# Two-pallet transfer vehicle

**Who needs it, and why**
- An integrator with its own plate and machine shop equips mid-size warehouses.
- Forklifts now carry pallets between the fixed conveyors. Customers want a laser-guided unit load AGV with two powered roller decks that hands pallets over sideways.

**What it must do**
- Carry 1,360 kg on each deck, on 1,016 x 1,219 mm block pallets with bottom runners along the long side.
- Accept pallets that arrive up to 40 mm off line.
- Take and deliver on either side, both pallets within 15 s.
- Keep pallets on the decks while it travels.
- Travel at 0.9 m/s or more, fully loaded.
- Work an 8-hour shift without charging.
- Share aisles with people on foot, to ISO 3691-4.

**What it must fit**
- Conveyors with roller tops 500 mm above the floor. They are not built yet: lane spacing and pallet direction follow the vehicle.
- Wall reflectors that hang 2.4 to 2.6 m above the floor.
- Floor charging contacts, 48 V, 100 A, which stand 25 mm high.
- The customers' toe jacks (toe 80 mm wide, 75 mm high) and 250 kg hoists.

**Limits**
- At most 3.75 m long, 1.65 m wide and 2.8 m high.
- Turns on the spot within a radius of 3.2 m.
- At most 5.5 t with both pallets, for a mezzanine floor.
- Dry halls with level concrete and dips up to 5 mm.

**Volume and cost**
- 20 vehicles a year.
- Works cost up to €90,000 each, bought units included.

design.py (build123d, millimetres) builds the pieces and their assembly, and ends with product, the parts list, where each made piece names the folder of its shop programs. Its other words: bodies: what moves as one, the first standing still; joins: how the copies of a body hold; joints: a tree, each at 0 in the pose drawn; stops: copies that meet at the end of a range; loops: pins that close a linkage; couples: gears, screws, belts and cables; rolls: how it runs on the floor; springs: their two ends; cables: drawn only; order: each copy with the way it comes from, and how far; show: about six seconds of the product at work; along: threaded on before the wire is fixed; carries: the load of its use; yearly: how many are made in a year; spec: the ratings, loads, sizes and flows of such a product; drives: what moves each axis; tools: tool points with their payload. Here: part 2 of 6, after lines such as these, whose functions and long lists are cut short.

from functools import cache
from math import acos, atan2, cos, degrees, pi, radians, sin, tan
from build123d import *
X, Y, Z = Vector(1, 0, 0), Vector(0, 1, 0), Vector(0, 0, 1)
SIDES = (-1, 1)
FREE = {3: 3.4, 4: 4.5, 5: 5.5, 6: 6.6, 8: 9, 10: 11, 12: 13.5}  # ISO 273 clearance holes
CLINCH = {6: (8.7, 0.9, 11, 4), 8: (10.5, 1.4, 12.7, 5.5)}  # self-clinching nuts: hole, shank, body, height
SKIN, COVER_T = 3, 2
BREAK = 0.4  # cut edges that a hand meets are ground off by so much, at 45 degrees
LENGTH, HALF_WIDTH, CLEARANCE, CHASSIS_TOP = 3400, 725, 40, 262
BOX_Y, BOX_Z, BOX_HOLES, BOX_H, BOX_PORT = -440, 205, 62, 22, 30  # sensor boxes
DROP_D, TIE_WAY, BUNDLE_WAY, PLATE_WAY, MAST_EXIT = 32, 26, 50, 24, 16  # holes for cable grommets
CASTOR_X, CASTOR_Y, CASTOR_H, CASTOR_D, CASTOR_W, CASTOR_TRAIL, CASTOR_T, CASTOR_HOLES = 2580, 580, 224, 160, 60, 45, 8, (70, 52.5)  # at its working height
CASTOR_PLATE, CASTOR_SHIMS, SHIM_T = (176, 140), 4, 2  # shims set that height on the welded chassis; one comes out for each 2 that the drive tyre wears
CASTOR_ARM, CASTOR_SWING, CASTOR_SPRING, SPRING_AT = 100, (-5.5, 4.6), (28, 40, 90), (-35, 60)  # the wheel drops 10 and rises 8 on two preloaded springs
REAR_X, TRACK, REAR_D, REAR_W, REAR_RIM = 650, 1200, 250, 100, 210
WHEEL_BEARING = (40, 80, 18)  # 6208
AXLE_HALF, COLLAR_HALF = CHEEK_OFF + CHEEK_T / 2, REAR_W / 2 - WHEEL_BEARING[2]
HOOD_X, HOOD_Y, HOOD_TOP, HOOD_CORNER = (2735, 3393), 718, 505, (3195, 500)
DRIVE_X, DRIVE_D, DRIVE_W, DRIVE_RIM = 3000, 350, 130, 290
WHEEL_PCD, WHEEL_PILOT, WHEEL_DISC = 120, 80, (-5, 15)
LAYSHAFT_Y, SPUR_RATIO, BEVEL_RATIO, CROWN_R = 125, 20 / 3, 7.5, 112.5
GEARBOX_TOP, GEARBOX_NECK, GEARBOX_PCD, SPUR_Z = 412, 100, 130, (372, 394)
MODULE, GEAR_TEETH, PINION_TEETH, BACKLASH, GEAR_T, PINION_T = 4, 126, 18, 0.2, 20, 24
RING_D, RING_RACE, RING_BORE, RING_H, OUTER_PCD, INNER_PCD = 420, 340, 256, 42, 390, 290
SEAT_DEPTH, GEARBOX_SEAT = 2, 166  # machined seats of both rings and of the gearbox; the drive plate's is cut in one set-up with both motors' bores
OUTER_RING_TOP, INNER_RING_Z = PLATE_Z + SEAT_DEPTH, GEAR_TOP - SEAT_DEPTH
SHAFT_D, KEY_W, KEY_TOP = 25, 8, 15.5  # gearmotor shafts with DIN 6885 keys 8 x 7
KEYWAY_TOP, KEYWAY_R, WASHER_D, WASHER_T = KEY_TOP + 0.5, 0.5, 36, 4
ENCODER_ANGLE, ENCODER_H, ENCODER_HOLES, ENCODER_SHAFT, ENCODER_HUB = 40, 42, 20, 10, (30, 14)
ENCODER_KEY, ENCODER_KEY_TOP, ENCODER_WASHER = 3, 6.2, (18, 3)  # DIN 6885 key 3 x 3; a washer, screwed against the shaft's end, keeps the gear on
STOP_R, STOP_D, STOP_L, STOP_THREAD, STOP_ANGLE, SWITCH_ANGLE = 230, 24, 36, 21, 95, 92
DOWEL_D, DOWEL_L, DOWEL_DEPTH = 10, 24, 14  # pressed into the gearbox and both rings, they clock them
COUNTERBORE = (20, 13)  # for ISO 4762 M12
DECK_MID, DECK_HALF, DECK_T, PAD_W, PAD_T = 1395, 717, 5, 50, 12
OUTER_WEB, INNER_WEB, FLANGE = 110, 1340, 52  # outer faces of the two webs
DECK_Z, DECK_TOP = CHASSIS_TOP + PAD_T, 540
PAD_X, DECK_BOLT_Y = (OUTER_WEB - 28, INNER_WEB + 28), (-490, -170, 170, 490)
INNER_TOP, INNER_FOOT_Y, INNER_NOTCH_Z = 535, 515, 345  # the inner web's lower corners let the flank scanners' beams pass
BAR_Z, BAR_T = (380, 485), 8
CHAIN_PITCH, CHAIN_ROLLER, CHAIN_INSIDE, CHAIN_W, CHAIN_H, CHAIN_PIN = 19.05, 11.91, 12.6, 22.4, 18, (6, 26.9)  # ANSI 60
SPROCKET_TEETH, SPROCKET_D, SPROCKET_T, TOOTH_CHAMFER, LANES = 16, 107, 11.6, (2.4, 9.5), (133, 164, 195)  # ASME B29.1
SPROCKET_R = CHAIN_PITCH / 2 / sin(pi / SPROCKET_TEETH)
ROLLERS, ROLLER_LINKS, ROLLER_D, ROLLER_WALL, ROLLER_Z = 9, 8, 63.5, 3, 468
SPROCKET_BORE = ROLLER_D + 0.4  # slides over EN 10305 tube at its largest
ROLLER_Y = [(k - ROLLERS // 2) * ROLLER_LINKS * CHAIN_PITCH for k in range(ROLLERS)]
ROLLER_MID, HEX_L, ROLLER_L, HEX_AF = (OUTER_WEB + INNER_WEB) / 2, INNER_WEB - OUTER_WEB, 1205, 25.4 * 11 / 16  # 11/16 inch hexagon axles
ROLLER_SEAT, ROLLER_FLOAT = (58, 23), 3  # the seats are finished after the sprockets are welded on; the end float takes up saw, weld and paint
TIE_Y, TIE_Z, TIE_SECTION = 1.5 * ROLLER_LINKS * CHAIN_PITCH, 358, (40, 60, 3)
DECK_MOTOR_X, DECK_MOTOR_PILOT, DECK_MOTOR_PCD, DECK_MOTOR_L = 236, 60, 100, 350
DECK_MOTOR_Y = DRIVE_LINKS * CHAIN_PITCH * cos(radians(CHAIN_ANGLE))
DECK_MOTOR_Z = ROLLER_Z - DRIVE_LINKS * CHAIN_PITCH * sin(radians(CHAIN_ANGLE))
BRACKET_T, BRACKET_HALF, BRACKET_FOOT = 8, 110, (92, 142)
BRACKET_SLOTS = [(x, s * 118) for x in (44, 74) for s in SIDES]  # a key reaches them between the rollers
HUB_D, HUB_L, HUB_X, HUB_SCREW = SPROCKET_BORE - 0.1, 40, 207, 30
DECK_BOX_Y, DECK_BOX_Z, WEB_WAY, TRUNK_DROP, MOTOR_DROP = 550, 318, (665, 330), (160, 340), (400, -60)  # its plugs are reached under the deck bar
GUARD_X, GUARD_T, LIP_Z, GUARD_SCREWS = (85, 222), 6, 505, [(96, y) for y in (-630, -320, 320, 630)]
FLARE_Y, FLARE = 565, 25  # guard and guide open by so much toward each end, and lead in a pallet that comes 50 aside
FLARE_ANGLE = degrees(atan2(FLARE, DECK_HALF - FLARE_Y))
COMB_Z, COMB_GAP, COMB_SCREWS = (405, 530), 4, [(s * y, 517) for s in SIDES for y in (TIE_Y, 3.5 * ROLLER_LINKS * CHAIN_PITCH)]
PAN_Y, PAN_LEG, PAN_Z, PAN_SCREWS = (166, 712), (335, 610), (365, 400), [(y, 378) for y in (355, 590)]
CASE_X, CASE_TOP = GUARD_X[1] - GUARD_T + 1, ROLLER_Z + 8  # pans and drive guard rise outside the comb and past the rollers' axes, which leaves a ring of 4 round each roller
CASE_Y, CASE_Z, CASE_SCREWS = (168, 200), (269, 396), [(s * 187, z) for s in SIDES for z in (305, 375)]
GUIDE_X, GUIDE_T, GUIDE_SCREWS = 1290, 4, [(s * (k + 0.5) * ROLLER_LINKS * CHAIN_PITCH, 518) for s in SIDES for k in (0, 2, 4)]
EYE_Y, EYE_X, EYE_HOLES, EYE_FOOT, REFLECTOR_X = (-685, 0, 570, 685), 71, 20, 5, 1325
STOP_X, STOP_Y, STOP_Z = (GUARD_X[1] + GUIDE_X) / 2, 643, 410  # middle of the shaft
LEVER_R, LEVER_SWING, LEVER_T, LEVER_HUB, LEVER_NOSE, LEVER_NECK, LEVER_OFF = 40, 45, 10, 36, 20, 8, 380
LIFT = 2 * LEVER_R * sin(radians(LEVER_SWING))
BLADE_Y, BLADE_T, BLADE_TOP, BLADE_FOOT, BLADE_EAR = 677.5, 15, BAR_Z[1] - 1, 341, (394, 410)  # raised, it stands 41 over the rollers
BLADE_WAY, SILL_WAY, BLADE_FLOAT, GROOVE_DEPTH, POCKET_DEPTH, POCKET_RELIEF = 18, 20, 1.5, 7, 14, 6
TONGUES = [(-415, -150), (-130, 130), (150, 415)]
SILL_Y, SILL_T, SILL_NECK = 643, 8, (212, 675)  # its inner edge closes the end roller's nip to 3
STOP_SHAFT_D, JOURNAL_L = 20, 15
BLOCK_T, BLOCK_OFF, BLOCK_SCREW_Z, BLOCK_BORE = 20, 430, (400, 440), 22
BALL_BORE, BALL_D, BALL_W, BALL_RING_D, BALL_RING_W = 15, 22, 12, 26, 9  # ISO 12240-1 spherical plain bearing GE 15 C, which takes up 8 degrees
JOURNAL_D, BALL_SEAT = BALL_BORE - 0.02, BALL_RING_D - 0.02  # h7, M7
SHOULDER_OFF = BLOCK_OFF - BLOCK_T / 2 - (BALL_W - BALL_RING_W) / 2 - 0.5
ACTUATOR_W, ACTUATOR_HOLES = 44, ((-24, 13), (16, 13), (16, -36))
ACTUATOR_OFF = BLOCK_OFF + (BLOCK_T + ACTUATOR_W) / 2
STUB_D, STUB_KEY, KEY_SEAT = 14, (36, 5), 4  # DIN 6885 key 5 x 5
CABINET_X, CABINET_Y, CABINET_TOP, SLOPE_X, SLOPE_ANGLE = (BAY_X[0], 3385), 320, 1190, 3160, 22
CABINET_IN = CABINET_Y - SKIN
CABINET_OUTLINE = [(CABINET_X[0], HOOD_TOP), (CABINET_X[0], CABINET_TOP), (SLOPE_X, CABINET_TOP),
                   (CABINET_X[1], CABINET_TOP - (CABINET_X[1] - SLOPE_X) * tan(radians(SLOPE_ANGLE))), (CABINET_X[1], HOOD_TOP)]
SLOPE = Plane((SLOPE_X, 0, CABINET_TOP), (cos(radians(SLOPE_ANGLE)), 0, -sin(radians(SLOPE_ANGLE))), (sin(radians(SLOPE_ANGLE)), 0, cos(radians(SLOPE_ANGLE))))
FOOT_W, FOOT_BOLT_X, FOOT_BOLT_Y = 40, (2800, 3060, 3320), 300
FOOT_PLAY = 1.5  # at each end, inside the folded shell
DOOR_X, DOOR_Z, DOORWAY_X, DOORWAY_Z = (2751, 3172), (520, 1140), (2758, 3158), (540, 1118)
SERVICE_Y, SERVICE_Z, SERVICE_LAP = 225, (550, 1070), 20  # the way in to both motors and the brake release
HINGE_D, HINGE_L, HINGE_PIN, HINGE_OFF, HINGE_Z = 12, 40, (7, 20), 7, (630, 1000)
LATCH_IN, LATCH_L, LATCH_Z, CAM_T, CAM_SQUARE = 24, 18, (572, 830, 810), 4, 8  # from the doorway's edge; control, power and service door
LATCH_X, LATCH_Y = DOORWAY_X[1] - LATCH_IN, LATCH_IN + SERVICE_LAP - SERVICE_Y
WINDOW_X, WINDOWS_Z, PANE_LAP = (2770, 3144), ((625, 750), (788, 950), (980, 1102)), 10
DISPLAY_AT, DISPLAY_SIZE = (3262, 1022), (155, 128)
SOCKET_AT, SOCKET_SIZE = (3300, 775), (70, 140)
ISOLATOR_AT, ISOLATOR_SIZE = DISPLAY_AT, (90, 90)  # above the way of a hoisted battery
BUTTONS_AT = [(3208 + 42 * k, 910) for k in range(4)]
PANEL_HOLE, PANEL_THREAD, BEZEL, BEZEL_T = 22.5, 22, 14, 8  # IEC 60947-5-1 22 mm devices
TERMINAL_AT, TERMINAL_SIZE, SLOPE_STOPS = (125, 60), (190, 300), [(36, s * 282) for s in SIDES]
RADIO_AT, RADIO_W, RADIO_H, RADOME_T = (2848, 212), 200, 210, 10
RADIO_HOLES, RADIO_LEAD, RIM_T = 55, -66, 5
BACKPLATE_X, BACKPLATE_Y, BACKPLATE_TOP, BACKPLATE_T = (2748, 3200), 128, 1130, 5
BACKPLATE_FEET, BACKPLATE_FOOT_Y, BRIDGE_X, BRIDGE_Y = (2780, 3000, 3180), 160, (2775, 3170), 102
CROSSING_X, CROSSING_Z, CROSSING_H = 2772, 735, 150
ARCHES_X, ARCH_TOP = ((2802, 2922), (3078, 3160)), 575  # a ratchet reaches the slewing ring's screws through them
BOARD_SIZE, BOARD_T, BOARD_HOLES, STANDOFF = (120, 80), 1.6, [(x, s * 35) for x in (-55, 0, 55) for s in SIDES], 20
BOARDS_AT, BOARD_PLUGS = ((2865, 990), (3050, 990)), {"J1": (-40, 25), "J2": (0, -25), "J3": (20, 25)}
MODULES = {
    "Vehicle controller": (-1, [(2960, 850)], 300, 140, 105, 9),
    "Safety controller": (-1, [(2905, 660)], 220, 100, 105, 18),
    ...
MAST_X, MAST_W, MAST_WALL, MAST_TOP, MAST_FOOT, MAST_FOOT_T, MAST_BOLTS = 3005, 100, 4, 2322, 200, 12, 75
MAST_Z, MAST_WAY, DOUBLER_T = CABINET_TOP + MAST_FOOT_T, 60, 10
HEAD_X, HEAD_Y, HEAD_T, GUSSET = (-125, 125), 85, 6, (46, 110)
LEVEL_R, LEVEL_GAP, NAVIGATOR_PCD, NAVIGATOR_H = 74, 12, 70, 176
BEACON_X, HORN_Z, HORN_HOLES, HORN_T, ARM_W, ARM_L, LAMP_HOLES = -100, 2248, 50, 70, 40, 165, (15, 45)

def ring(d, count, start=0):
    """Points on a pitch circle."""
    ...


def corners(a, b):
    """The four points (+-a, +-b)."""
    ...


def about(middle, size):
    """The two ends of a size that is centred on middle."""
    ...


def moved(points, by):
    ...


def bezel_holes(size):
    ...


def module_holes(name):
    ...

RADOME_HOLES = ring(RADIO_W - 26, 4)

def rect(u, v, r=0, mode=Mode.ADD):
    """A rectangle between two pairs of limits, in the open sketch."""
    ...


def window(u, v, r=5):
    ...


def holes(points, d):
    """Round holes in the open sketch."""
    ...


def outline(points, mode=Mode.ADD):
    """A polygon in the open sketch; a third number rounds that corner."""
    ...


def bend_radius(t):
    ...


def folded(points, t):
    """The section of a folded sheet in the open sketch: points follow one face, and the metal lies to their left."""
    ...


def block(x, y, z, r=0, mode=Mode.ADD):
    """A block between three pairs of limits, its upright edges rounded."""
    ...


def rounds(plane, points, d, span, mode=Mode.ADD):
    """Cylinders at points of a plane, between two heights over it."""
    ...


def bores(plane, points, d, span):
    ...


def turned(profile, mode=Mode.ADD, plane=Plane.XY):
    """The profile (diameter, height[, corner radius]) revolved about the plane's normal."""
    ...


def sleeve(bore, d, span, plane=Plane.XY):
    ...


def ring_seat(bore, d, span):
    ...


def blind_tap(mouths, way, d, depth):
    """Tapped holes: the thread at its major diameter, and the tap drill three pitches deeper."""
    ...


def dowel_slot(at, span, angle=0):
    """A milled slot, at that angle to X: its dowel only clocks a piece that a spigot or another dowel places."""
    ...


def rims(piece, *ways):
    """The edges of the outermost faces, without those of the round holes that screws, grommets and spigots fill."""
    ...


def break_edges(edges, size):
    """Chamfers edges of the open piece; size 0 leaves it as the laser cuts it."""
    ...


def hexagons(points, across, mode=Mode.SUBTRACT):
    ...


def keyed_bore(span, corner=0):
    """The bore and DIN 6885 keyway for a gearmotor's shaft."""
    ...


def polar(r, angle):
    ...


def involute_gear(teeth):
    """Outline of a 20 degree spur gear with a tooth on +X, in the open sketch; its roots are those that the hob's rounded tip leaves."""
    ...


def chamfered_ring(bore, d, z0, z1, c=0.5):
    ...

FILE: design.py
GEAR_DOWEL = (-GEARBOX_PCD / 2, 0)


@cache
def make_steering_gear():
    with BuildPart() as gear:
        with BuildSketch():
            involute_gear(GEAR_TEETH)
        extrude(amount=GEAR_T)
        bores(Plane.XY, [(0, 0)], GEARBOX_NECK, (0, GEAR_T))
        bores(Plane.XY, [(0, 0)], GEARBOX_SEAT, (0, SEAT_DEPTH))
        ring_seat(RING_BORE - 4, RING_RACE, (GEAR_T - SEAT_DEPTH, GEAR_T))
        bores(Plane.XY, ring(GEARBOX_PCD, 8, 22.5), FREE[10], (0, GEAR_T))
        dowel_slot(GEAR_DOWEL, (0, GEAR_T))
        dowel_slot((INNER_PCD / 2, 0), (GEAR_T - DOWEL_DEPTH - 1, GEAR_T))  # blind, so that its dowel cannot drop out
        bores(Plane.XY, ring(INNER_PCD, 12, 15), 12, (0, GEAR_T))
        bores(Plane.XY, [(-STOP_R, 0)], FREE[12], (0, GEAR_T))
    return gear.part


@cache
def make_steering_pinion():
    with BuildPart() as pinion:
        with BuildSketch():
            involute_gear(PINION_TEETH)
        extrude(amount=PINION_T)
        turned([(0, 0), (SHAFT_D + 1, 0), (SHAFT_D, 0.5), (SHAFT_D, PINION_T - 0.5), (SHAFT_D + 1, PINION_T), (0, PINION_T)], Mode.SUBTRACT)
        keyed_bore((0, PINION_T), KEYWAY_R)  # round corners, for the quench
    return pinion.part


@cache
def make_pinion_washer():
    with BuildPart() as washer:
        with BuildSketch():
            Circle(WASHER_D / 2)
            holes([(0, 0)], FREE[8])
        extrude(amount=-WASHER_T)
    return washer.part


ENCODER_GEAR_T, ENCODER_KEYWAY = GEAR_T - 4, ENCODER_KEY_TOP + 0.2


@cache
def make_encoder_gear():
    with BuildPart() as gear:
        with BuildSketch():
            involute_gear(PINION_TEETH)
        extrude(amount=ENCODER_GEAR_T)
        rounds(Plane.XY, [(0, 0)], ENCODER_HUB[0], (-ENCODER_HUB[1], 0))
        bores(Plane.XY, [(0, 0)], ENCODER_SHAFT, (-ENCODER_HUB[1], ENCODER_GEAR_T))
        block((0, ENCODER_KEYWAY), about(0, ENCODER_KEY), (-ENCODER_HUB[1], ENCODER_GEAR_T), mode=Mode.SUBTRACT)
    return gear.part


@cache
def make_encoder_washer():
    with BuildPart() as washer:
        with BuildSketch():
            Circle(ENCODER_WASHER[0] / 2)
            holes([(0, 0)], FREE[4])
        extrude(amount=-ENCODER_WASHER[1])
    return washer.part


@cache
def make_steering_stop():
    """The solid top of the moving one lies under a limit switch from 92 degrees to the end."""
    with BuildPart() as stop:
        turned([(0, 0), (STOP_D - 2, 0), (STOP_D, 1), (STOP_D, STOP_L - 1), (STOP_D - 2, STOP_L), (0, STOP_L)])
        blind_tap([(0, 0, 0)], Z, 12, STOP_THREAD)
    return stop.part


# ---------------------------------------------------------------- roller deck

@cache
def make_outer_frame(edge=BREAK):
    top = (DECK_TOP - DECK_T, DECK_TOP)
    with BuildPart() as frame:
        with BuildSketch(Plane.XZ):
            folded([(OUTER_WEB - FLANGE, DECK_Z), (OUTER_WEB + DECK_T, DECK_Z), (OUTER_WEB + DECK_T, DECK_TOP), (OUTER_WEB - FLANGE, DECK_TOP)], DECK_T)
        extrude(amount=DECK_HALF, both=True)
        with BuildSketch(Plane.YZ.offset(OUTER_WEB)):
            hexagons([(y, ROLLER_Z) for y in ROLLER_Y], HEX_AF + 0.5, Mode.ADD)
        extrude(amount=DECK_T, mode=Mode.SUBTRACT)
        web = (OUTER_WEB, OUTER_WEB + DECK_T)
        bores(Plane.YZ, [(s * TIE_Y, TIE_Z) for s in SIDES], TIE_WAY, web)
        bores(Plane.YZ, [WEB_WAY], BUNDLE_WAY, web)
        bores(Plane.YZ, [(DECK_BOX_Y + s * BOX_HOLES, DECK_BOX_Z) for s in SIDES] + [(s * y, z) for s in SIDES for y, z in PAN_SCREWS] + CASE_SCREWS, 5, web)
        bores(Plane.XY, [(PAD_X[0], y) for y in DECK_BOLT_Y], FREE[12], (DECK_Z, DECK_Z + DECK_T))
        bores(Plane.XY, [(PAD_X[0], y) for y in DECK_BOLT_Y], 20, top)  # for the driver of the deck's bolts
        bores(Plane.XY, GUARD_SCREWS, CLINCH[8][0], top)
        bores(Plane.XY, [(EYE_X, y) for y in EYE_Y], 13, top)
        bores(Plane.XY, [(EYE_X, y + s * EYE_HOLES) for y in EYE_Y for s in SIDES], 4, top)
        break_edges(rims(frame, Y, -Y, -X), edge)
    return frame.part


@cache
def make_inner_frame(edge=BREAK):
    web = (INNER_WEB - DECK_T, INNER_WEB)
    with BuildPart() as frame:
        with BuildSketch(Plane.XZ):
            folded([(web[0], INNER_TOP), (web[0], DECK_Z), (INNER_WEB + FLANGE, DECK_Z)], DECK_T)
        extrude(amount=INNER_FOOT_Y, both=True)
        block(web, (-DECK_HALF, DECK_HALF), (INNER_NOTCH_Z, INNER_TOP))
        bores(Plane.YZ, [(y, ROLLER_Z) for y in ROLLER_Y], 10.5, web)
        bores(Plane.YZ, GUIDE_SCREWS, 6, web)
        bores(Plane.XY, [(PAD_X[1], y) for y in DECK_BOLT_Y], FREE[12], (DECK_Z, DECK_Z + DECK_T))
        break_edges(rims(frame, Y, -Y, Z), edge)
    return frame.part


@cache
def make_deck_bar(edge=BREAK):
    with BuildPart() as bar:
        with BuildSketch(Plane.XZ):
            rect((OUTER_WEB - FLANGE, INNER_WEB + FLANGE + 1), BAR_Z, 3)
            holes([(STOP_X + s * BLOCK_OFF, z) for s in SIDES for z in BLOCK_SCREW_Z], FREE[8])
        extrude(amount=BAR_T / 2, both=True)
        break_edges(rims(bar, Y, -Y), edge)
    return bar.part


TIE_L = HEX_L - 2 * DECK_T


def box_tube(plane, w, h, wall, length):
    with BuildSketch(plane) as section:
        RectangleRounded(w, h, 2 * wall)
        RectangleRounded(w - 2 * wall, h - 2 * wall, wall, mode=Mode.SUBTRACT)
    extrude(section.sketch, length)


@cache
def make_deck_tie():
    with BuildPart() as tie:
        box_tube(Plane.YZ, *TIE_SECTION, TIE_L)
        bores(Plane.XZ, [(STOP_X + ACTUATOR_OFF - OUTER_WEB - DECK_T, 0)], PLATE_WAY, (-TIE_SECTION[0] / 2, TIE_SECTION[2] - TIE_SECTION[0] / 2))  # for an actuator's lead
    return tie.part


@cache
def make_roller_tube():
    with BuildPart() as tube:
        sleeve(ROLLER_D - 2 * ROLLER_WALL, ROLLER_D, about(0, ROLLER_L))
        for s in SIDES:
            bores(Plane.XY, [(0, 0)], ROLLER_SEAT[0], (s * (ROLLER_L / 2 - ROLLER_SEAT[1]), s * ROLLER_L / 2))
    return tube.part


@cache
def make_roller_axle():
    """It lies in a hexagon of the outer web and is screwed against the inner one. With guide, chains and that screw off, the roller tips up and out."""
    with BuildPart() as axle:
        with BuildSketch():
            hexagons([(0, 0)], HEX_AF, Mode.ADD)
        extrude(amount=HEX_L / 2, both=True)
        blind_tap([(0, 0, HEX_L / 2)], -Z, 10, 24)
    return axle.part


@cache
def make_sprocket():  # a stock plate wheel, bored to the tube and welded on in a fixture that centres, squares and spaces it
    step, seat, wrap, land = 2 * pi / SPROCKET_TEETH, CHAIN_ROLLER / 2 + 0.15, radians(60), radians(1.4)
    with BuildPart() as sprocket:
        with BuildSketch():
            with BuildLine():
                for a in (k * step for k in range(SPROCKET_TEETH)):
                    on_seat = lambda turn: polar(SPROCKET_R, a) + polar(seat, a + pi + turn)
                    ThreePointArc(on_seat(wrap), on_seat(0), on_seat(-wrap))
                    for s in SIDES:
                        TangentArc(on_seat(-s * wrap), polar(SPROCKET_D / 2, a + s * (step / 2 - land)), tangent=polar(1, a + s * (pi / 2 - wrap)))
                    ThreePointArc(*(polar(SPROCKET_D / 2, a + step / 2 + s * land) for s in (-1, 0, 1)))
            make_face()
            holes([(0, 0)], SPROCKET_BORE)
        extrude(amount=SPROCKET_T / 2, both=True)
        (wide, deep), out = TOOTH_CHAMFER, SPROCKET_D + 2
        for s in SIDES:
            turned([(SPROCKET_D - 2 * deep, s * SPROCKET_T / 2), (out, s * (SPROCKET_T / 2 - wide * (deep + 1) / deep)), (out, s * SPROCKET_T / 2)], Mode.SUBTRACT)
    return sprocket.part


@cache
def make_sprocket_hub():
    with BuildPart() as hub:
        turned(chamfered_ring(SHAFT_D, HUB_D, 0, HUB_L))
        keyed_bore((0, HUB_L))
        bores(Plane.YZ, [(0, HUB_SCREW)], 8, (KEYWAY_TOP, HUB_D))
    return hub.part


@cache
def make_motor_bracket():
    rise = DECK_MOTOR_Z - CHASSIS_TOP
    with BuildPart() as bracket:
        with BuildSketch(Plane.XZ):
            folded([(-BRACKET_T, rise + 65), (-BRACKET_T, 0), (BRACKET_FOOT[0], 0)], BRACKET_T)
        extrude(amount=BRACKET_HALF, both=True)
        block((3 * BRACKET_T, BRACKET_FOOT[0]), about(0, 2 * BRACKET_FOOT[1]), (0, BRACKET_T), 6)
        bores(Plane.YZ, [(0, rise)], DECK_MOTOR_PILOT + 0.4, (-BRACKET_T, 0))
        bores(Plane.YZ, moved(ring(DECK_MOTOR_PCD, 4, 45), (0, rise)), FREE[10], (-BRACKET_T, 0))
        with BuildSketch():
            with Locations(*BRACKET_SLOTS):
                SlotCenterToCenter(14, FREE[10], rotation=90)  # travel that tensions the chain
        extrude(amount=BRACKET_T, mode=Mode.SUBTRACT)
    return bracket.part


def flared_top(face, way, t, back):
    """The ends of a guard's or guide's top. Its lip is at x = face and looks that way; a relief parts each end from the bend."""
    root, start = face - way * (bend_radius(t) + t + 2), FLARE_Y + t
    for s in SIDES:
        with BuildSketch(Plane.XY.offset(DECK_TOP)) as plan:
            outline([(back, s * FLARE_Y), (root, s * FLARE_Y), (root, s * start), (face - way * t * tan(radians(FLARE_ANGLE)), s * start), (face - way * FLARE, s * DECK_HALF), (back, s * DECK_HALF)])
        extrude(plan.sketch, t)


def flared_edges(piece):
    """The two slanted edges of that top."""
    return [edge for edge in rims(piece, Z) if 0.01 < abs((edge % 0).X) < 0.99]


FLARE_L = (DECK_HALF - FLARE_Y) / cos(radians(FLARE_ANGLE))


@cache
def make_chain_guard(edge=BREAK):
    with BuildPart() as guard:
        with BuildSketch(Plane.XZ):
            folded([(GUARD_X[1], LIP_Z), (GUARD_X[1], DECK_TOP + GUARD_T), (GUARD_X[0], DECK_TOP + GUARD_T)], GUARD_T)
        extrude(amount=FLARE_Y, both=True)
        flared_top(GUARD_X[1], 1, GUARD_T, GUARD_X[0])
        bores(Plane.XY, GUARD_SCREWS, FREE[8], (DECK_TOP, DECK_TOP + GUARD_T))
        bores(Plane.YZ, COMB_SCREWS, 6, (GUARD_X[1] - GUARD_T, GUARD_X[1]))
        break_edges([*rims(guard, Y, -Y, -X, -Z), *flared_edges(guard)], edge)
    return guard.part


@cache
def make_guard_flare():  # it also closes the chains off round the end roller
    along = lambda y: (y - FLARE_Y) / cos(radians(FLARE_ANGLE))
    start, neck, low = 1, along(SILL_NECK[1] - 3), CASE_TOP + 1
    with BuildPart() as flare:
        with BuildSketch(Plane.XZ):
            outline([(start, low), (neck, low), (neck, BAR_Z[1] + 3), (FLARE_L, BAR_Z[1] + 3), (FLARE_L, DECK_TOP), (start, DECK_TOP)])
            holes([(along(ROLLER_Y[-1]) + start / 2, ROLLER_Z)], ROLLER_D + 2 * COMB_GAP + start)
        extrude(amount=GUARD_T / 2, both=True)
    return flare.part


@cache
def make_finger_comb():  # closes the chains off between the rollers
    with BuildPart() as comb:
        with BuildSketch(Plane.YZ.offset(GUARD_X[1] - GUARD_T)):
            rect(about(0, 2 * FLARE_Y - 2), COMB_Z, 3)
            with Locations(*((y, (COMB_Z[0] + ROLLER_Z) / 2) for y in ROLLER_Y[1:-1])):
                SlotCenterToCenter(ROLLER_Z - COMB_Z[0], ROLLER_D + 2 * COMB_GAP, rotation=90, mode=Mode.SUBTRACT)
            holes(COMB_SCREWS, FREE[6])
        extrude(amount=-COVER_T)
    return comb.part


def cradles():
    """Half-round notches under the rollers, in the wall that stands outside the comb."""
    with BuildSketch(Plane.YZ.offset(CASE_X)) as notches:
        with Locations(*((y, CASE_TOP) for y in ROLLER_Y)):
            SlotCenterToCenter(2 * (CASE_TOP - ROLLER_Z), ROLLER_D + 2 * COMB_GAP, rotation=90)
    extrude(notches.sketch, COVER_T, mode=Mode.SUBTRACT)


@cache
def make_chain_pan(side, edge=BREAK):  # closes the chains off from below
    web = OUTER_WEB + DECK_T
    with BuildPart() as pan:
        with BuildSketch(Plane.XZ.offset(-PAN_Y[1])):
            folded([(CASE_X, CASE_TOP), (CASE_X, PAN_Z[1]), (web, PAN_Z[1]), (web, PAN_Z[0])], COVER_T)
        extrude(amount=PAN_Y[1] - PAN_Y[0])
        for span in zip(PAN_Y, PAN_LEG):  # room for the deck's tie and the cables
            block((web, web + 3 * COVER_T), span, PAN_Z, mode=Mode.SUBTRACT)
        cradles()
        bores(Plane.YZ, PAN_SCREWS, FREE[5], (web, web + COVER_T))
        break_edges(rims(pan, Z), edge)
        if side < 0:
            mirror(about=Plane.XZ, mode=Mode.REPLACE)
    return pan.part


@cache
def make_drive_guard(edge=BREAK):  # closes the drive chain and the motor's sprocket in, between the pans
    web, (side, foot), wall = OUTER_WEB + DECK_T, CASE_Y, (CASE_X, CASE_X + COVER_T)
    with BuildPart() as guard:
        with BuildSketch(Plane.XY.offset(CASE_Z[0])):
            folded([(web, foot), (web, side), (CASE_X, side), (CASE_X, -side), (web, -side), (web, -foot)], COVER_T)
        extrude(amount=CASE_Z[1] - CASE_Z[0])
        block(wall, about(0, 2 * side - 4 * COVER_T), (CASE_Z[1], CASE_TOP))
        cradles()
        with BuildSketch(Plane.YZ.offset(CASE_X)):
            rect(about(DECK_MOTOR_Y, 54), (CASE_Z[0] - 20, DECK_MOTOR_Z + 20), 16)  # the motor's bracket covers this slot for its shaft
        extrude(amount=COVER_T, mode=Mode.SUBTRACT)
        bores(Plane.YZ, CASE_SCREWS, FREE[5], (web, web + COVER_T))
        break_edges(rims(guard, Z), edge)
    return guard.part


@cache
def make_guard_cap():
    with BuildPart() as cap:
        with BuildSketch(Plane.XZ):
            rect((OUTER_WEB + DECK_T + 2, GUARD_X[1] - FLARE - GUARD_T - 0.5), (BAR_Z[1] + 3, DECK_TOP))
        extrude(amount=SKIN / 2, both=True)
    return cap.part


@cache
def make_centre_guide(edge=BREAK):
    top, back = DECK_TOP + GUIDE_T, INNER_WEB + GUIDE_T
    root = GUIDE_X + bend_radius(GUIDE_T) + GUIDE_T + 2
    with BuildPart() as guide:
        with BuildSketch(Plane.XZ):
            folded([(back, LIP_Z), (back, top), (GUIDE_X, top), (GUIDE_X, LIP_Z)], GUIDE_T)
        extrude(amount=DECK_HALF, both=True)
        for s in SIDES:
            block((GUIDE_X, root + FLARE), (s * FLARE_Y, s * DECK_HALF), (LIP_Z, top), mode=Mode.SUBTRACT)
        flared_top(GUIDE_X, -1, GUIDE_T, root + FLARE)
        bores(Plane.YZ, GUIDE_SCREWS, FREE[6], (INNER_WEB, back))
        bores(Plane.XY, [(REFLECTOR_X, y + s * EYE_HOLES) for y in EYE_Y for s in SIDES], 4, (DECK_TOP, top))
        break_edges([*rims(guide, Y, -Y, -Z), *flared_edges(guide)], edge)
    return guide.part


@cache
def make_guide_flare():
    with BuildPart() as flare:
        with BuildSketch(Plane.XZ):
            rect((1, FLARE_L), (LIP_Z, DECK_TOP))
        extrude(amount=GUIDE_T / 2, both=True)
    return flare.part


# ---------------------------------------------------------------- load stops

@cache
def make_stop_sill(edge=BREAK):
    inner_web = INNER_WEB - DECK_T
    with BuildPart() as sill:
        with BuildSketch():
            outline([(OUTER_WEB + DECK_T, DECK_HALF), (OUTER_WEB + DECK_T, SILL_NECK[1]), (*SILL_NECK, 4), (SILL_NECK[0], SILL_Y, 4), (inner_web, SILL_Y), (inner_web, DECK_HALF)])
            for start, end in TONGUES:
                window((STOP_X + start - 3, STOP_X + end + 3), about(BLADE_Y, SILL_WAY), 2)
        extrude(amount=SILL_T / 2, both=True)
        break_edges(rims(sill, Z, -Z), edge)
    return sill.part


@cache
def make_stop_blade():
    """Its ends run in the blocks' grooves. Its ears end the stroke in two blind pockets, which the blade itself keeps covered."""
    side, tip = (BLOCK_OFF - BLOCK_T / 2 + depth - BLADE_FLOAT for depth in (GROOVE_DEPTH, POCKET_DEPTH))
    shoulder, (low, high) = BAR_Z[1] - SILL_T - LIFT - 2, BLADE_EAR
    half = [(LEVER_OFF - 50, BAR_Z[0]), (LEVER_OFF - 26, BLADE_FOOT), (side, BLADE_FOOT), (side, low), (tip, low), (tip, high), (side, high), (side, shoulder)]
    with BuildPart() as blade:
        with BuildSketch(Plane.XZ):
            outline([*half, *((-x, z) for x, z in half[::-1])])
            for start, end in TONGUES:
                outline([(start, shoulder), (end, shoulder), (end, BLADE_TOP, 8), (start, BLADE_TOP, 8)])
            for s in SIDES:
                window(about(s * LEVER_OFF, LEVER_T + 6), about(STOP_Z - LIFT / 2, LEVER_NOSE + 0.4), 1)
        extrude(amount=BLADE_T / 2, both=True)
    return blade.part


@cache
def make_stop_lever():
    with BuildPart() as lever:
        with BuildSketch(Plane.YZ):
            Circle(LEVER_HUB / 2)
            rect((0, LEVER_R), about(0, LEVER_NECK))
            with Locations((LEVER_R, 0)):
                Circle(LEVER_NOSE / 2)
            holes([(0, 0)], STOP_SHAFT_D + 0.2)
        extrude(amount=LEVER_T / 2, both=True)
    return lever.part


# The ends of the shaft, from the shoulder outward
SHAFT_SHOULDER = [(STOP_SHAFT_D, SHOULDER_OFF - 0.3), (STOP_SHAFT_D - 0.6, SHOULDER_OFF), (JOURNAL_D, SHOULDER_OFF), (JOURNAL_D, SHOULDER_OFF + JOURNAL_L - 1)]
IDLE_END = [*SHAFT_SHOULDER, (JOURNAL_D - 2, SHOULDER_OFF + JOURNAL_L)]
DRIVE_END = [*SHAFT_SHOULDER, (STUB_D, SHOULDER_OFF + JOURNAL_L), (STUB_D, ACTUATOR_OFF + ACTUATOR_W / 2 - 1), (STUB_D - 2, ACTUATOR_OFF + ACTUATOR_W / 2)]


@cache
def make_stop_shaft():
    with BuildPart() as shaft:
        turned([(0, -IDLE_END[-1][1]), *((d, -z) for d, z in IDLE_END[::-1]), *DRIVE_END, (0, DRIVE_END[-1][1])])
        with BuildSketch(Plane.YZ.offset(KEY_SEAT)):
            with Locations((0, ACTUATOR_OFF)):
                SlotOverall(*STUB_KEY, rotation=90)
        extrude(amount=STUB_D, mode=Mode.SUBTRACT)
    return shaft.part


BLOCK_REACH = DECK_HALF - STOP_Y
GROOVE_Y, POCKET_Z = about(BLADE_Y - STOP_Y, BLADE_WAY), (BLADE_EAR[0] - STOP_Z, BLADE_EAR[1] + LIFT - STOP_Z)
POCKET_ENDS = (POCKET_Z[0] + POCKET_RELIEF / 2, POCKET_Z[1] - POCKET_RELIEF / 2)
BLOCK_Z = (-46, 64)


def block_outline(stock=0):
    """A stop block's outline, with so much stock on the edge that seats on the deck bar."""
    (low, high), seat = BLOCK_Z, BLOCK_REACH + stock
    return [(-34, -20, 8), (6, low, 6), (BLOCK_REACH - 16, low, 5), (seat, low + 16 + stock), (seat, high - 6 - stock), (BLOCK_REACH - 6, high), (10, high, 5), (6, 22), (-34, 22, 6)]

@cache
def make_stop_block(hand):
    """Groove, pocket and bearing seat open toward the blade; only the bore and the actuator's holes reach the other face."""
    face = -BLOCK_T / 2
    with BuildPart() as bearing:
        with BuildSketch(Plane.YZ):
            outline(block_outline())
            holes(CENTRE, BLOCK_BORE)
            holes(ACTUATOR_HOLES, 5)
        extrude(amount=BLOCK_T / 2, both=True)
        bores(Plane.YZ, CENTRE, BALL_SEAT, (face, face + BALL_RING_W))
        block((face, face + GROOVE_DEPTH), GROOVE_Y, BLOCK_Z, mode=Mode.SUBTRACT)
        with BuildSketch(Plane.YZ.offset(face)):
            rect(GROOVE_Y, POCKET_ENDS)
            with Locations(*((sum(GROOVE_Y) / 2, z) for z in POCKET_ENDS)):
                SlotCenterToCenter(BLADE_WAY, POCKET_RELIEF)  # the cutter runs past the corners, so that the ear lands flat
        extrude(amount=POCKET_DEPTH, mode=Mode.SUBTRACT)
        blind_tap([(0, BLOCK_REACH, z - STOP_Z) for z in BLOCK_SCREW_Z], -Y, 8, 16)
        if hand < 0:
            mirror(about=Plane.YZ, mode=Mode.REPLACE)
    return bearing.part


@cache
def make_stop_bearing_inner():
    with BuildPart() as ball:
        Sphere(BALL_D / 2)
        turned([(BALL_BORE, -BALL_W / 2), (BALL_RING_D, -BALL_W / 2), (BALL_RING_D, BALL_W / 2), (BALL_BORE, BALL_W / 2)], Mode.INTERSECT)
    return ball.part


@cache
def make_stop_bearing_outer():
    with BuildPart() as outer:
        turned(chamfered_ring(BALL_BORE, BALL_RING_D, *about(0, BALL_RING_W)))
        Sphere(BALL_D / 2 + 0.03, mode=Mode.SUBTRACT)
    return outer.part


# ---------------------------------------------------------------- cabinet

def panel_cutout(at, size):
    """The opening and four M3 holes for a device with a bezel, in the open sketch."""
    window(about(at[0], size[0] - 2 * BEZEL + 2), about(at[1], size[1] - 2 * BEZEL + 2), 3)
    holes(moved(bezel_holes(size), at), 3)


@cache
def make_cabinet_shell():
    roof = (CABINET_TOP - SKIN, CABINET_TOP)
    with BuildPart() as shell:
        with BuildSketch(Plane.XZ):
            folded(CABINET_OUTLINE[::-1], SKIN)
        extrude(amount=CABINET_IN, both=True)
        bores(Plane.XY, [(MAST_X, 0)], MAST_WAY, roof)
        bores(Plane.XY, moved(corners(MAST_BOLTS, MAST_BOLTS), (MAST_X, 0)), FREE[10] + 3, roof)
        bores(Plane.XY, moved([(s * RADIO_HOLES, 0) for s in SIDES], RADIO_AT), 3, roof)
        bores(Plane.XY, moved([(0, RADIO_LEAD)], RADIO_AT), PLATE_WAY, roof)
        bores(SLOPE, SLOPE_STOPS, PANEL_HOLE, (-SKIN, 0))
        bores(SLOPE, moved(bezel_holes(TERMINAL_SIZE), TERMINAL_AT), 3, (-SKIN, 0))
        bores(SLOPE, [TERMINAL_AT], 40, (-SKIN, 0))
        with BuildSketch(Plane.YZ.offset(CABINET_X[1])):
            rect(about(0, 2 * (SERVICE_Y - SERVICE_LAP)), (SERVICE_Z[0] + SERVICE_LAP, SERVICE_Z[1] - SERVICE_LAP), 8)
        extrude(amount=-SKIN, mode=Mode.SUBTRACT)
    return shell.part


def cabinet_side():
    """The outline and doorway that both sides have, in the open sketch."""
    outline([CABINET_OUTLINE[0], *((*p, 2 * SKIN) for p in CABINET_OUTLINE[1:-1]), CABINET_OUTLINE[-1]])
    window(DOORWAY_X, DOORWAY_Z)


@cache
def make_control_side(edge=BREAK):
    with BuildPart() as side:
        with BuildSketch(Plane.XZ):
            cabinet_side()
            panel_cutout(DISPLAY_AT, DISPLAY_SIZE)
            panel_cutout(SOCKET_AT, SOCKET_SIZE)
            holes(BUTTONS_AT, PANEL_HOLE)
        extrude(amount=SKIN / 2, both=True)
        break_edges(rims(side, -Y), edge)
    return side.part


@cache
def make_power_side(edge=BREAK):
    with BuildPart() as side:
        with BuildSketch(Plane.XZ):
            cabinet_side()
            panel_cutout(ISOLATOR_AT, ISOLATOR_SIZE)
        extrude(amount=SKIN / 2, both=True)
        break_edges(rims(side, Y), edge)
    return side.part


@cache
def make_cabinet_foot():
    with BuildPart() as foot:
        with BuildSketch():
            rect((CABINET_X[0] + SKIN + FOOT_PLAY, CABINET_X[1] - SKIN - FOOT_PLAY), (CABINET_IN - FOOT_W, CABINET_IN))
            holes([(x, FOOT_BOLT_Y) for x in FOOT_BOLT_X], 10)
        extrude(amount=DOUBLER_T / 2, both=True)
    return foot.part


@cache
def make_mast_doubler():
    with BuildPart() as plate:
        with BuildSketch():
            Rectangle(MAST_FOOT, 2 * CABINET_IN)
            holes([(0, 0)], MAST_WAY)
            holes(corners(MAST_BOLTS, MAST_BOLTS), 10)
            window((-MAST_FOOT, RADIO_AT[0] + RADIO_HOLES + 12 - MAST_X), about(RADIO_AT[1], 30), 8)  # room for the radio's screw
        extrude(amount=-DOUBLER_T)
    return plate.part


@cache
def make_control_door(edge=BREAK):
    with BuildPart() as door:
        with BuildSketch(Plane.XZ):
            rect(DOOR_X, DOOR_Z, 8)
            for span in WINDOWS_Z:
                window(WINDOW_X, span, 8)
            holes([(LATCH_X, LATCH_Z[0])], PANEL_HOLE)
        extrude(amount=SKIN / 2, both=True)
        break_edges(rims(door, Y, -Y), edge)
    return door.part


@cache
def make_door_pane():  # bonded behind all three windows
    with BuildPart() as pane:
        with BuildSketch(Plane.XZ):
            rect((WINDOW_X[0] - PANE_LAP, WINDOW_X[1] + PANE_LAP), (WINDOWS_Z[0][0] - PANE_LAP, WINDOWS_Z[-1][1] + PANE_LAP), 8)
        extrude(amount=SKIN / 2, both=True)
    return pane.part


@cache
def make_power_door(edge=BREAK):
    with BuildPart() as door:
        with BuildSketch(Plane.XZ):
            rect(DOOR_X, DOOR_Z, 8)
            holes([(LATCH_X, LATCH_Z[1])], PANEL_HOLE)
            with Locations((sum(DOOR_X) / 2, DOORWAY_Z[0] + 60), (sum(DOOR_X) / 2, DOORWAY_Z[1] - 60)):
                with GridLocations(165, 16, 2, 5):
                    SlotOverall(145, 6, mode=Mode.SUBTRACT)  # vents for the motor controllers
        extrude(amount=SKIN / 2, both=True)
        break_edges(rims(door, Y, -Y), edge)
    return door.part


@cache
def make_service_door(edge=BREAK):
    with BuildPart() as door:
        with BuildSketch(Plane.YZ.offset(CABINET_X[1])):
            rect((-SERVICE_Y, SERVICE_Y), SERVICE_Z, 8)
            holes([(LATCH_Y, LATCH_Z[2])], PANEL_HOLE)
        extrude(amount=SKIN)
        break_edges(rims(door, X, -X), edge)
    return door.part


def backplate(side):
    """A Z-section plate with the holes for the modules of that side."""
    y, inner = side * BACKPLATE_Y, side * (BACKPLATE_Y - BACKPLATE_T)
    face = [(side * (BACKPLATE_FOOT_Y + 18), HOOD_TOP + BACKPLATE_T), (y, HOOD_TOP + BACKPLATE_T), (y, BACKPLATE_TOP), (side * (BRIDGE_Y - 16), BACKPLATE_TOP)]
    with BuildPart() as plate:
        with BuildSketch(Plane.YZ.offset(BACKPLATE_X[0])):
            folded(face[::side], BACKPLATE_T)
        extrude(amount=BACKPLATE_X[1] - BACKPLATE_X[0])
        bores(Plane.XY, [(x, side * BACKPLATE_FOOT_Y) for x in BACKPLATE_FEET], FREE[8], (HOOD_TOP, HOOD_TOP + BACKPLATE_T))
        bores(Plane.XY, [(x, side * BRIDGE_Y) for x in BRIDGE_X], 5, (BACKPLATE_TOP - BACKPLATE_T, BACKPLATE_TOP))
        bores(Plane.XZ, [p for name, m in MODULES.items() if m[0] == side for at in m[1] for p in moved(module_holes(name), at)], 5, (-y, -inner))
        with BuildSketch(Plane.XZ.offset(-y)):
            rect(about(CROSSING_X, 26), about(CROSSING_Z, CROSSING_H), 10)
        extrude(amount=side * BACKPLATE_T, mode=Mode.SUBTRACT)
        with BuildSketch(Plane.XZ.offset(-inner)):
            for span in ARCHES_X:
                rect(span, (HOOD_TOP - 20, ARCH_TOP), 15)
        extrude(amount=-side * BACKPLATE_FOOT_Y, mode=Mode.SUBTRACT)
        if side < 0:
            bores(Plane.XZ, [p for at in BOARDS_AT for p in moved(BOARD_HOLES, at)], 4.2, (-y, -inner))  # for M3 self-clinching standoffs
    return plate.part


@cache
def make_control_backplate():
    return backplate(-1)


@cache
def make_power_backplate():
    return backplate(1)


@cache
def make_backplate_bridge():
    with BuildPart() as bridge:
        with BuildSketch():
            RectangleRounded(40, 2 * BRIDGE_Y + 28, 5)
            holes([(0, s * BRIDGE_Y) for s in SIDES], FREE[5])
        extrude(amount=SKIN)
    return bridge.part


@cache
def make_deck_board():
    with BuildPart() as board:
        with BuildSketch():
            Rectangle(*BOARD_SIZE)
            holes(BOARD_HOLES, 3.2)
        extrude(amount=BOARD_T)
    return board.part


@cache
def make_radio_case():
    with BuildPart() as case:
        box_tube(Plane.XY, RADIO_W, RADIO_W, MAST_WALL, RADIO_H)
    return case.part


@cache
def make_radio_rim():
    with BuildPart() as rim:
        with BuildSketch():
            RectangleRounded(RADIO_W, RADIO_W, 2 * MAST_WALL)
            window(*[about(0, RADIO_W - 44)] * 2, 10)
            holes(RADOME_HOLES, 5)
        extrude(amount=RIM_T)
    return rim.part


@cache
def make_radome():
    with BuildPart() as lid:
        with BuildSketch():
            RectangleRounded(RADIO_W + 4, RADIO_W + 4, 10)
            holes(RADOME_HOLES, FREE[5])
        extrude(amount=RADOME_T)
    return lid.part


# ---------------------------------------------------------------- mast

MAST_L = MAST_TOP - MAST_Z
HORN_AT, ARM_AT = HORN_Z - MAST_Z, MAST_L - ARM_W / 2


@cache
def make_mast_tube():
    wall = (MAST_W / 2 - MAST_WALL, MAST_W / 2)
    with BuildPart() as mast:
        box_tube(Plane.XY, MAST_W, MAST_W, MAST_WALL, MAST_L)
        bores(Plane.XZ, [(0, HORN_AT + s * HORN_HOLES) for s in SIDES], 4, wall)
        bores(Plane.XZ, [(0, HORN_AT)], MAST_EXIT, wall)  # cable exits
        bores(Plane.YZ, [(0, ARM_AT)], MAST_EXIT, wall)
        bores(Plane.YZ, [(0, HORN_AT)], MAST_EXIT, (-wall[1], -wall[0]))
    return mast.part


@cache
def make_mast_foot():
    with BuildPart() as foot:
        with BuildSketch():
            RectangleRounded(MAST_FOOT, MAST_FOOT, 12)
            holes([(0, 0)], MAST_WAY)
            holes(corners(MAST_BOLTS, MAST_BOLTS), FREE[10])
        extrude(amount=MAST_FOOT_T)
    return foot.part


@cache
def make_mast_gusset():
    w, h = GUSSET
    with BuildPart() as gusset:
        with BuildSketch(Plane.XZ):
            outline([(8, 0), (w, 0), (w, 10), (10, h), (0, h), (0, 8)])
        extrude(amount=HEAD_T / 2, both=True)
    return gusset.part


@cache
def make_mast_head():
    with BuildPart() as head:
        with BuildSketch():
            rect(HEAD_X, (-HEAD_Y, HEAD_Y), 20)
            holes([(0, 0)], PLATE_WAY)
            holes(ring(2 * LEVEL_R, 3), 6)
            holes([(BEACON_X, 0)], PANEL_HOLE)
        extrude(amount=HEAD_T)
    return head.part


@cache
def make_mast_arm():
    with BuildPart() as arm:
        box_tube(Plane.YZ, ARM_W, ARM_W, MAST_WALL, ARM_L)
        bores(Plane.XY, [(ARM_L - x, 0) for x in LAMP_HOLES], 4, (ARM_W / 2 - MAST_WALL, ARM_W / 2))
    return arm.part


@cache
def make_levelling_plate():
    with BuildPart() as plate:
        with BuildSketch():
            outline([(*p, 16) for p in ring(2 * LEVEL_R + 64, 3)])
            holes([(0, 0)], 30)
            holes(ring(2 * LEVEL_R, 3), FREE[6])
            holes(ring(NAVIGATOR_PCD, 3, 60), FREE[6])
        extrude(amount=HEAD_T)
    return plate.part


# ---------------------------------------------------------------- standard parts

CAP_HEADS = {3: (5.5, 2.5), 4: (7, 3), 5: (8.5, 4), 6: (10, 5), 8: (13, 6), 10: (16, 8), 12: (18, 10)}  # diameter, key
BUTTON_HEADS = {5: (9.5, 2.75, 3), 6: (10.5, 3.3, 4), 8: (14, 4.4, 5)}  # diameter, height, key
CENTRE = [(0, 0)]


def shank(d, length):
    c = min(0.6, 0.12 * d)
    return [(0, -length), (d - 2 * c, -length), (d, c - length)]


def key_socket(top, key, depth):
    with BuildSketch(Plane.XY.offset(top)) as socket:
        hexagons(CENTRE, key, Mode.ADD)
    extrude(socket.sketch, -depth, mode=Mode.SUBTRACT)


@cache
def make_cap_screw(d, length):
    head, key = CAP_HEADS[d]
    with BuildPart() as screw:
        turned([*shank(d, length), (d, 0), (head, 0), (head, 0.9 * d), (head - 0.18 * d, d), (0, d)])
        key_socket(d, key, 0.55 * d)
    return screw.part


@cache
def make_button_screw(d, length):
    head, high, key = BUTTON_HEADS[d]
    with BuildPart() as screw:
        turned([*shank(d, length), (d, 0), (head, 0), (head, 0.15 * high), (0.85 * head, 0.55 * high), (1.25 * key, high), (0, high)])
        key_socket(high, key, 0.6 * high)
    return screw.part


@cache
def make_set_screw(d, length):
    with BuildPart() as screw:
        turned([*shank(d, length), (d, 0), (0, 0)])
        key_socket(0, d / 2, 0.58 * d)
    return screw.part


@cache
def make_flange_screw(d, length):
    with BuildPart() as screw:
        turned([*shank(d, length), (d, 0), (22, 0), (22, 2), (17, 2), (14, 5.5), (8, 7), (0, 7)])
        key_socket(7, 6, 3.5)
    return screw.part


@cache
def make_rod(d, length):
    with BuildPart() as rod:
        rounds(Plane.XY, CENTRE, d, (-length, 0))
    return rod.part


@cache
def make_nut(d, across, high):
    with BuildPart() as nut:
        with BuildSketch():
            hexagons(CENTRE, across, Mode.ADD)
            holes(CENTRE, d)
        extrude(amount=high)
    return nut.part


@cache
def make_clinch_nut(d):
    hole, shank_l, body, high = CLINCH[d]
    with BuildPart() as nut:
        turned([(d, -shank_l), (hole, -shank_l), (hole, 0), (body, 0), (body, high), (d, high)])
    return nut.part


@cache
def make_dowel(d, length):
    with BuildPart() as dowel:
        turned([(0, 0), (d - 2, 0), (d, 1), (d, length - 1), (d - 2, length), (0, length)])
    return dowel.part


@cache
def make_stop_key():
    with BuildPart() as key:
        with BuildSketch(Plane.YZ.offset(KEY_SEAT)):
            SlotOverall(*STUB_KEY, rotation=90)
        extrude(amount=STUB_KEY[1])
    return key.part


@cache
def make_ring(bore, d, width):
    """A bearing ring, seal or standoff."""
    with BuildPart() as part:
        sleeve(bore, d, (0, width))
    return part.part


@cache
def make_grommet(hole, t):
    """For that hole in a wall t thick, which lies below z = 0."""
    lip, barb = hole + 5, 1.1 * hole
    with BuildPart() as grommet:
        turned([(hole - 8, 2.5, 1), (lip, 2.5, 2), (lip, 0), (hole, 0), (hole, -t), (barb, -t), (hole - 2, -t - 3), (hole - 8, -t - 3, 1)])
    return grommet.part


@cache
def make_hinge_pin():  # the lower half of a weld-on hinge; X points at the cabinet
    d, length = HINGE_PIN
    with BuildPart() as half:
        turned([(0, -HINGE_L), (HINGE_D, -HINGE_L, 4), (HINGE_D, 0), (d, 0), (d, length - 1), (d - 2, length), (0, length)])
        block((0, HINGE_OFF), (-3, 3), (6 - HINGE_L, 0))
    return half.part


@cache
def make_hinge_socket():  # its upper half; X points along the door
    with BuildPart() as half:
        turned([(0, 0), (HINGE_D, 0), (HINGE_D, HINGE_L, 4), (0, HINGE_L)])
        block((0, HINGE_OFF + 9), about(0, 2 * (HINGE_OFF - SKIN)), (0, HINGE_L - 6))
        bores(Plane.XY, CENTRE, HINGE_PIN[0] + 0.1, (0, HINGE_PIN[1] + 2))
    return half.part


@cache
def make_latch_housing():
    with BuildPart() as housing:
        turned([(14.1, -LATCH_L), (PANEL_THREAD - 2, -LATCH_L), (PANEL_THREAD, 1 - LATCH_L), (PANEL_THREAD, 0), (28, 0), (28, 3), (25, 5), (18.1, 5), (18.1, -4), (14.1, -4)])
    return housing.part


CAM_Z = (-LATCH_L - 0.2 - CAM_T, -LATCH_L - 0.2)


@cache
def make_latch_spindle():
    with BuildPart() as spindle:
        turned([(0, CAM_Z[1]), (14, CAM_Z[1]), (14, -4), (18, -4), (18, -1), (0, -1)])
        block(*[about(0, CAM_SQUARE)] * 2, (-1, 4.5))  # for the cabinet key
        block(*[about(0, CAM_SQUARE)] * 2, (CAM_Z[0] + 0.3, CAM_Z[1]))
        bores(Plane.XY, CENTRE, 6, (CAM_Z[0], CAM_Z[0] + 12))
    return spindle.part


@cache
def make_latch_cam():  # its tip lies behind the doorway's edge
    (low, high), crank, tip = CAM_Z, LATCH_IN - 5, LATCH_IN + 12
    with BuildPart() as cam:
        with BuildSketch(Plane.XZ):
            outline([(-10, low), (crank + CAM_T, low, 3), (crank + CAM_T, -2 * SKIN - CAM_T), (tip, -2 * SKIN - CAM_T), (tip, -2 * SKIN, 2), (crank, -2 * SKIN, 3), (crank, high), (-10, high)])
        extrude(amount=9, both=True)
        block(*[about(0, CAM_SQUARE + 0.1)] * 2, CAM_Z, mode=Mode.SUBTRACT)
    return cam.part


@cache
def make_chain(links):
    """A loop over two like sprockets that stand that many links apart on X."""
    span, step = links * CHAIN_PITCH, 2 * pi / SPROCKET_TEETH
    half = [Vector(k * CHAIN_PITCH, -SPROCKET_R) for k in range(links)] + [Vector(span, 0) + polar(SPROCKET_R, k * step - pi / 2) for k in range(SPROCKET_TEETH // 2)]
    pins = half + [Vector(span, 0) - p for p in half]
    with BuildPart() as chain:
        for s in SIDES:  # the link plates of each side as one band
            with BuildSketch(Plane.XY.offset(s * CHAIN_INSIDE / 2)):
                with Locations((span / 2, 0)):
                    SlotCenterToCenter(span, 2 * SPROCKET_R + 12)
                    SlotCenterToCenter(span, 2 * SPROCKET_R - 12, mode=Mode.SUBTRACT)
                with Locations(*pins):
                    Circle(CHAIN_H / 2)
            extrude(amount=s * (CHAIN_W - CHAIN_INSIDE) / 2)
        rounds(Plane.XY, pins, CHAIN_ROLLER, about(0, CHAIN_INSIDE))
        rounds(Plane.XY, pins, CHAIN_PIN[0], about(0, CHAIN_PIN[1]))
    return chain.part


# ---------------------------------------------------------------- bought wheels, bearings and drives

@cache
def make_tyre(d, rim, width):
    with BuildPart() as tyre:
        turned([(rim, -width / 2), (d - 12, -width / 2), (d, 6 - width / 2), (d, width / 2 - 6), (d - 12, width / 2), (rim, width / 2)])
    return tyre.part


@cache
def make_rear_wheel():
    w, seat = REAR_W / 2, WHEEL_BEARING[1] - 0.03  # N7
    half = [(seat - 8, COLLAR_HALF), (seat, COLLAR_HALF), (seat, w - 1), (seat + 2, w), (108, w), (114, 9, 6), (REAR_RIM - 26, 9, 6), (REAR_RIM - 20, w), (REAR_RIM, w)]
    with BuildPart() as wheel:
        turned([*half, *((p[0], -p[1], *p[2:]) for p in half[::-1])])
    return wheel.part


@cache
def make_drive_wheel():
    w, (back, front) = DRIVE_W / 2, WHEEL_DISC
    with BuildPart() as wheel:
        turned([(WHEEL_PILOT, back), (DRIVE_RIM - 36, back, 10), (DRIVE_RIM - 24, -w), (DRIVE_RIM, -w), (DRIVE_RIM, w), (DRIVE_RIM - 24, w), (DRIVE_RIM - 36, front, 10), (WHEEL_PILOT + 2, front), (WHEEL_PILOT, front - 1)])
        bores(Plane.XY, ring(WHEEL_PCD, 6), FREE[12], WHEEL_DISC)
    return wheel.part


CASTOR_AXLE = Plane((-CASTOR_TRAIL, 0, CASTOR_D / 2), (1, 0, 0), (0, 1, 0))
CASTOR_RACE = CASTOR_H - 25
CASTOR_PIVOT = Plane((CASTOR_ARM - CASTOR_TRAIL, 0, CASTOR_D / 2), (1, 0, 0), (0, 1, 0))
CASTOR_CROWN, CASTOR_LEG_T, CASTOR_PIN = CASTOR_RACE - 12, 6, 20
SPRING_SEAT, CASTOR_SPRINGS = CASTOR_CROWN - CASTOR_SPRING[2], [(SPRING_AT[0], s * SPRING_AT[1]) for s in SIDES]


@cache
def make_castor_head():
    """Origin on the swivel axis, at the floor."""
    with BuildPart() as head:
        block(*(about(0, size) for size in CASTOR_PLATE), (CASTOR_H - CASTOR_T, CASTOR_H), 12)
        turned([(0, CASTOR_H - CASTOR_T), (120, CASTOR_H - CASTOR_T), (120, CASTOR_RACE), (30, CASTOR_RACE), (30, CASTOR_RACE - 12.1), (44, CASTOR_RACE - 12.1), (44, CASTOR_RACE - 17), (0, CASTOR_RACE - 17)])
        bores(Plane.XY, corners(*CASTOR_HOLES), FREE[10], (CASTOR_H - CASTOR_T, CASTOR_H))
    return head.part


@cache
def make_castor_fork():
    leg, (x, _, z) = CASTOR_W / 2 + CASTOR_LEG_T + 1, CASTOR_PIVOT.origin
    with BuildPart() as fork:
        with BuildSketch(Plane.XY.offset(CASTOR_CROWN)):
            Circle(60)
            with Locations((SPRING_AT[0], 0)):
                SlotCenterToCenter(2 * SPRING_AT[1], CASTOR_SPRING[1] + 2, rotation=90)
            holes(CENTRE, 30.1)
        extrude(amount=CASTOR_RACE - CASTOR_CROWN)
        for s in SIDES:
            with BuildSketch(Plane.XZ.offset(s * leg)):
                outline([(-10, CASTOR_CROWN), (40, CASTOR_CROWN), (x + 37, z + 36, 8), (x + 20, z - 20, 12), (x - 22, z - 20, 12)])
            extrude(amount=s * CASTOR_LEG_T)
        rounds(CASTOR_PIVOT, CENTRE, CASTOR_PIN, about(0, 2 * (leg + CASTOR_LEG_T + 2)))
        rounds(CASTOR_PIVOT, [(25, -25.6)], 12, about(0, 2 * leg))  # the arm's nose meets this bar as the wheel drops
        rounds(Plane.XY, CASTOR_SPRINGS, CASTOR_SPRING[0] - 4, (SPRING_SEAT + 8.3, CASTOR_CROWN))  # these posts guide the springs and end the rise
    return fork.part


@cache
def make_castor_arm():
    leg, (x, _, z) = CASTOR_W / 2 + 0.5, CASTOR_PIVOT.origin
    with BuildPart() as arm:
        for s in SIDES:
            with BuildSketch(Plane.XZ.offset(s * leg)):
                rect((-CASTOR_TRAIL - 20, x + 33), about(z, 2 * (SPRING_SEAT - z)), 6)
                holes([(x, z)], CASTOR_PIN + 0.1)
            extrude(amount=s * CASTOR_LEG_T)
            block(about(SPRING_AT[0], CASTOR_SPRING[1] + 2), (s * leg, s * (SPRING_AT[1] + CASTOR_SPRING[1] / 2 + 1)), (SPRING_SEAT - 8, SPRING_SEAT), 3)
        rounds(CASTOR_AXLE, CENTRE, CASTOR_PIN, about(0, 2 * (leg + CASTOR_LEG_T + 2)))
    return arm.part


@cache
def make_castor_wheel():
    with BuildPart() as wheel:
        turned(chamfered_ring(CASTOR_PIN + 0.1, CASTOR_D, -CASTOR_W / 2, CASTOR_W / 2, 3))
    return wheel.part


@cache
def make_roller_bearing_shell():
    bore = ROLLER_SEAT[0] + 0.04  # pressed into the tube
    with BuildPart() as shell:
        turned([(36.1, -2), (ROLLER_D - 2, -2), (ROLLER_D - 2, 0), (bore, 0), (bore, 21), (bore - 2, 22), (36.1, 22)])
    return shell.part


@cache
def make_roller_bearing_race():
    nose = (ROLLER_L + ROLLER_FLOAT - TIE_L) / 2
    with BuildPart() as race:
        turned([(0, nose), (24, nose), (24, -2), (36, -2), (36, 22), (0, 22)])
        with BuildSketch(Plane.XY.offset(nose)):
            hexagons(CENTRE, HEX_AF + 0.1, Mode.ADD)
        extrude(amount=22 - nose, mode=Mode.SUBTRACT)
    return race.part


RING_FIT, RACE_Z = 0.08, 457  # play of each ring in its seat; height of the balls


@cache
def make_slewing_outer():
    race = RACE_Z - OUTER_RING_TOP
    with BuildPart() as outer:
        turned([(RING_RACE + 0.2, 0), (RING_D - 1, 0), (RING_D - RING_FIT, -0.5), (RING_D - RING_FIT, -RING_H), (RING_RACE + 0.2, -RING_H), (RING_RACE + 0.2, race - 7), (RING_RACE + 14.2, race), (RING_RACE + 0.2, race + 7)])
        bores(Plane.XY, ring(OUTER_PCD, 12, 15), 12, (-RING_H, 0))
        bores(Plane.XY, ring(OUTER_PCD, 1), DOWEL_D, (-DOWEL_L / 2 - 1, 0))
    return outer.part


@cache
def make_slewing_inner():
    race = RACE_Z - INNER_RING_Z
    with BuildPart() as inner:
        turned([(RING_BORE, 0), (RING_RACE - 1, 0), (RING_RACE - RING_FIT, 0.5), (RING_RACE - RING_FIT, race - 7), (RING_RACE + 14, race), (RING_RACE, race + 7), (RING_RACE, RING_H), (RING_BORE, RING_H)])
        bores(Plane.XY, ring(INNER_PCD, 12, 15), FREE[12], (0, RING_H))
        bores(Plane.XY, ring(INNER_PCD, 12, 15), COUNTERBORE[0], (RING_H - COUNTERBORE[1], RING_H))
        bores(Plane.XY, ring(INNER_PCD, 1), DOWEL_D, (0, DOWEL_L / 2 + 1))
    return inner.part


WHEEL_AXIS = Plane((0, 0, DRIVE_D / 2), (1, 0, 0), (0, 1, 0))
LAYSHAFT_AXIS = Plane((0, LAYSHAFT_Y, 0))
PINION_PITCH = 2 * LAYSHAFT_Y / (1 + SPUR_RATIO)
BEVEL_R = CROWN_R / BEVEL_RATIO
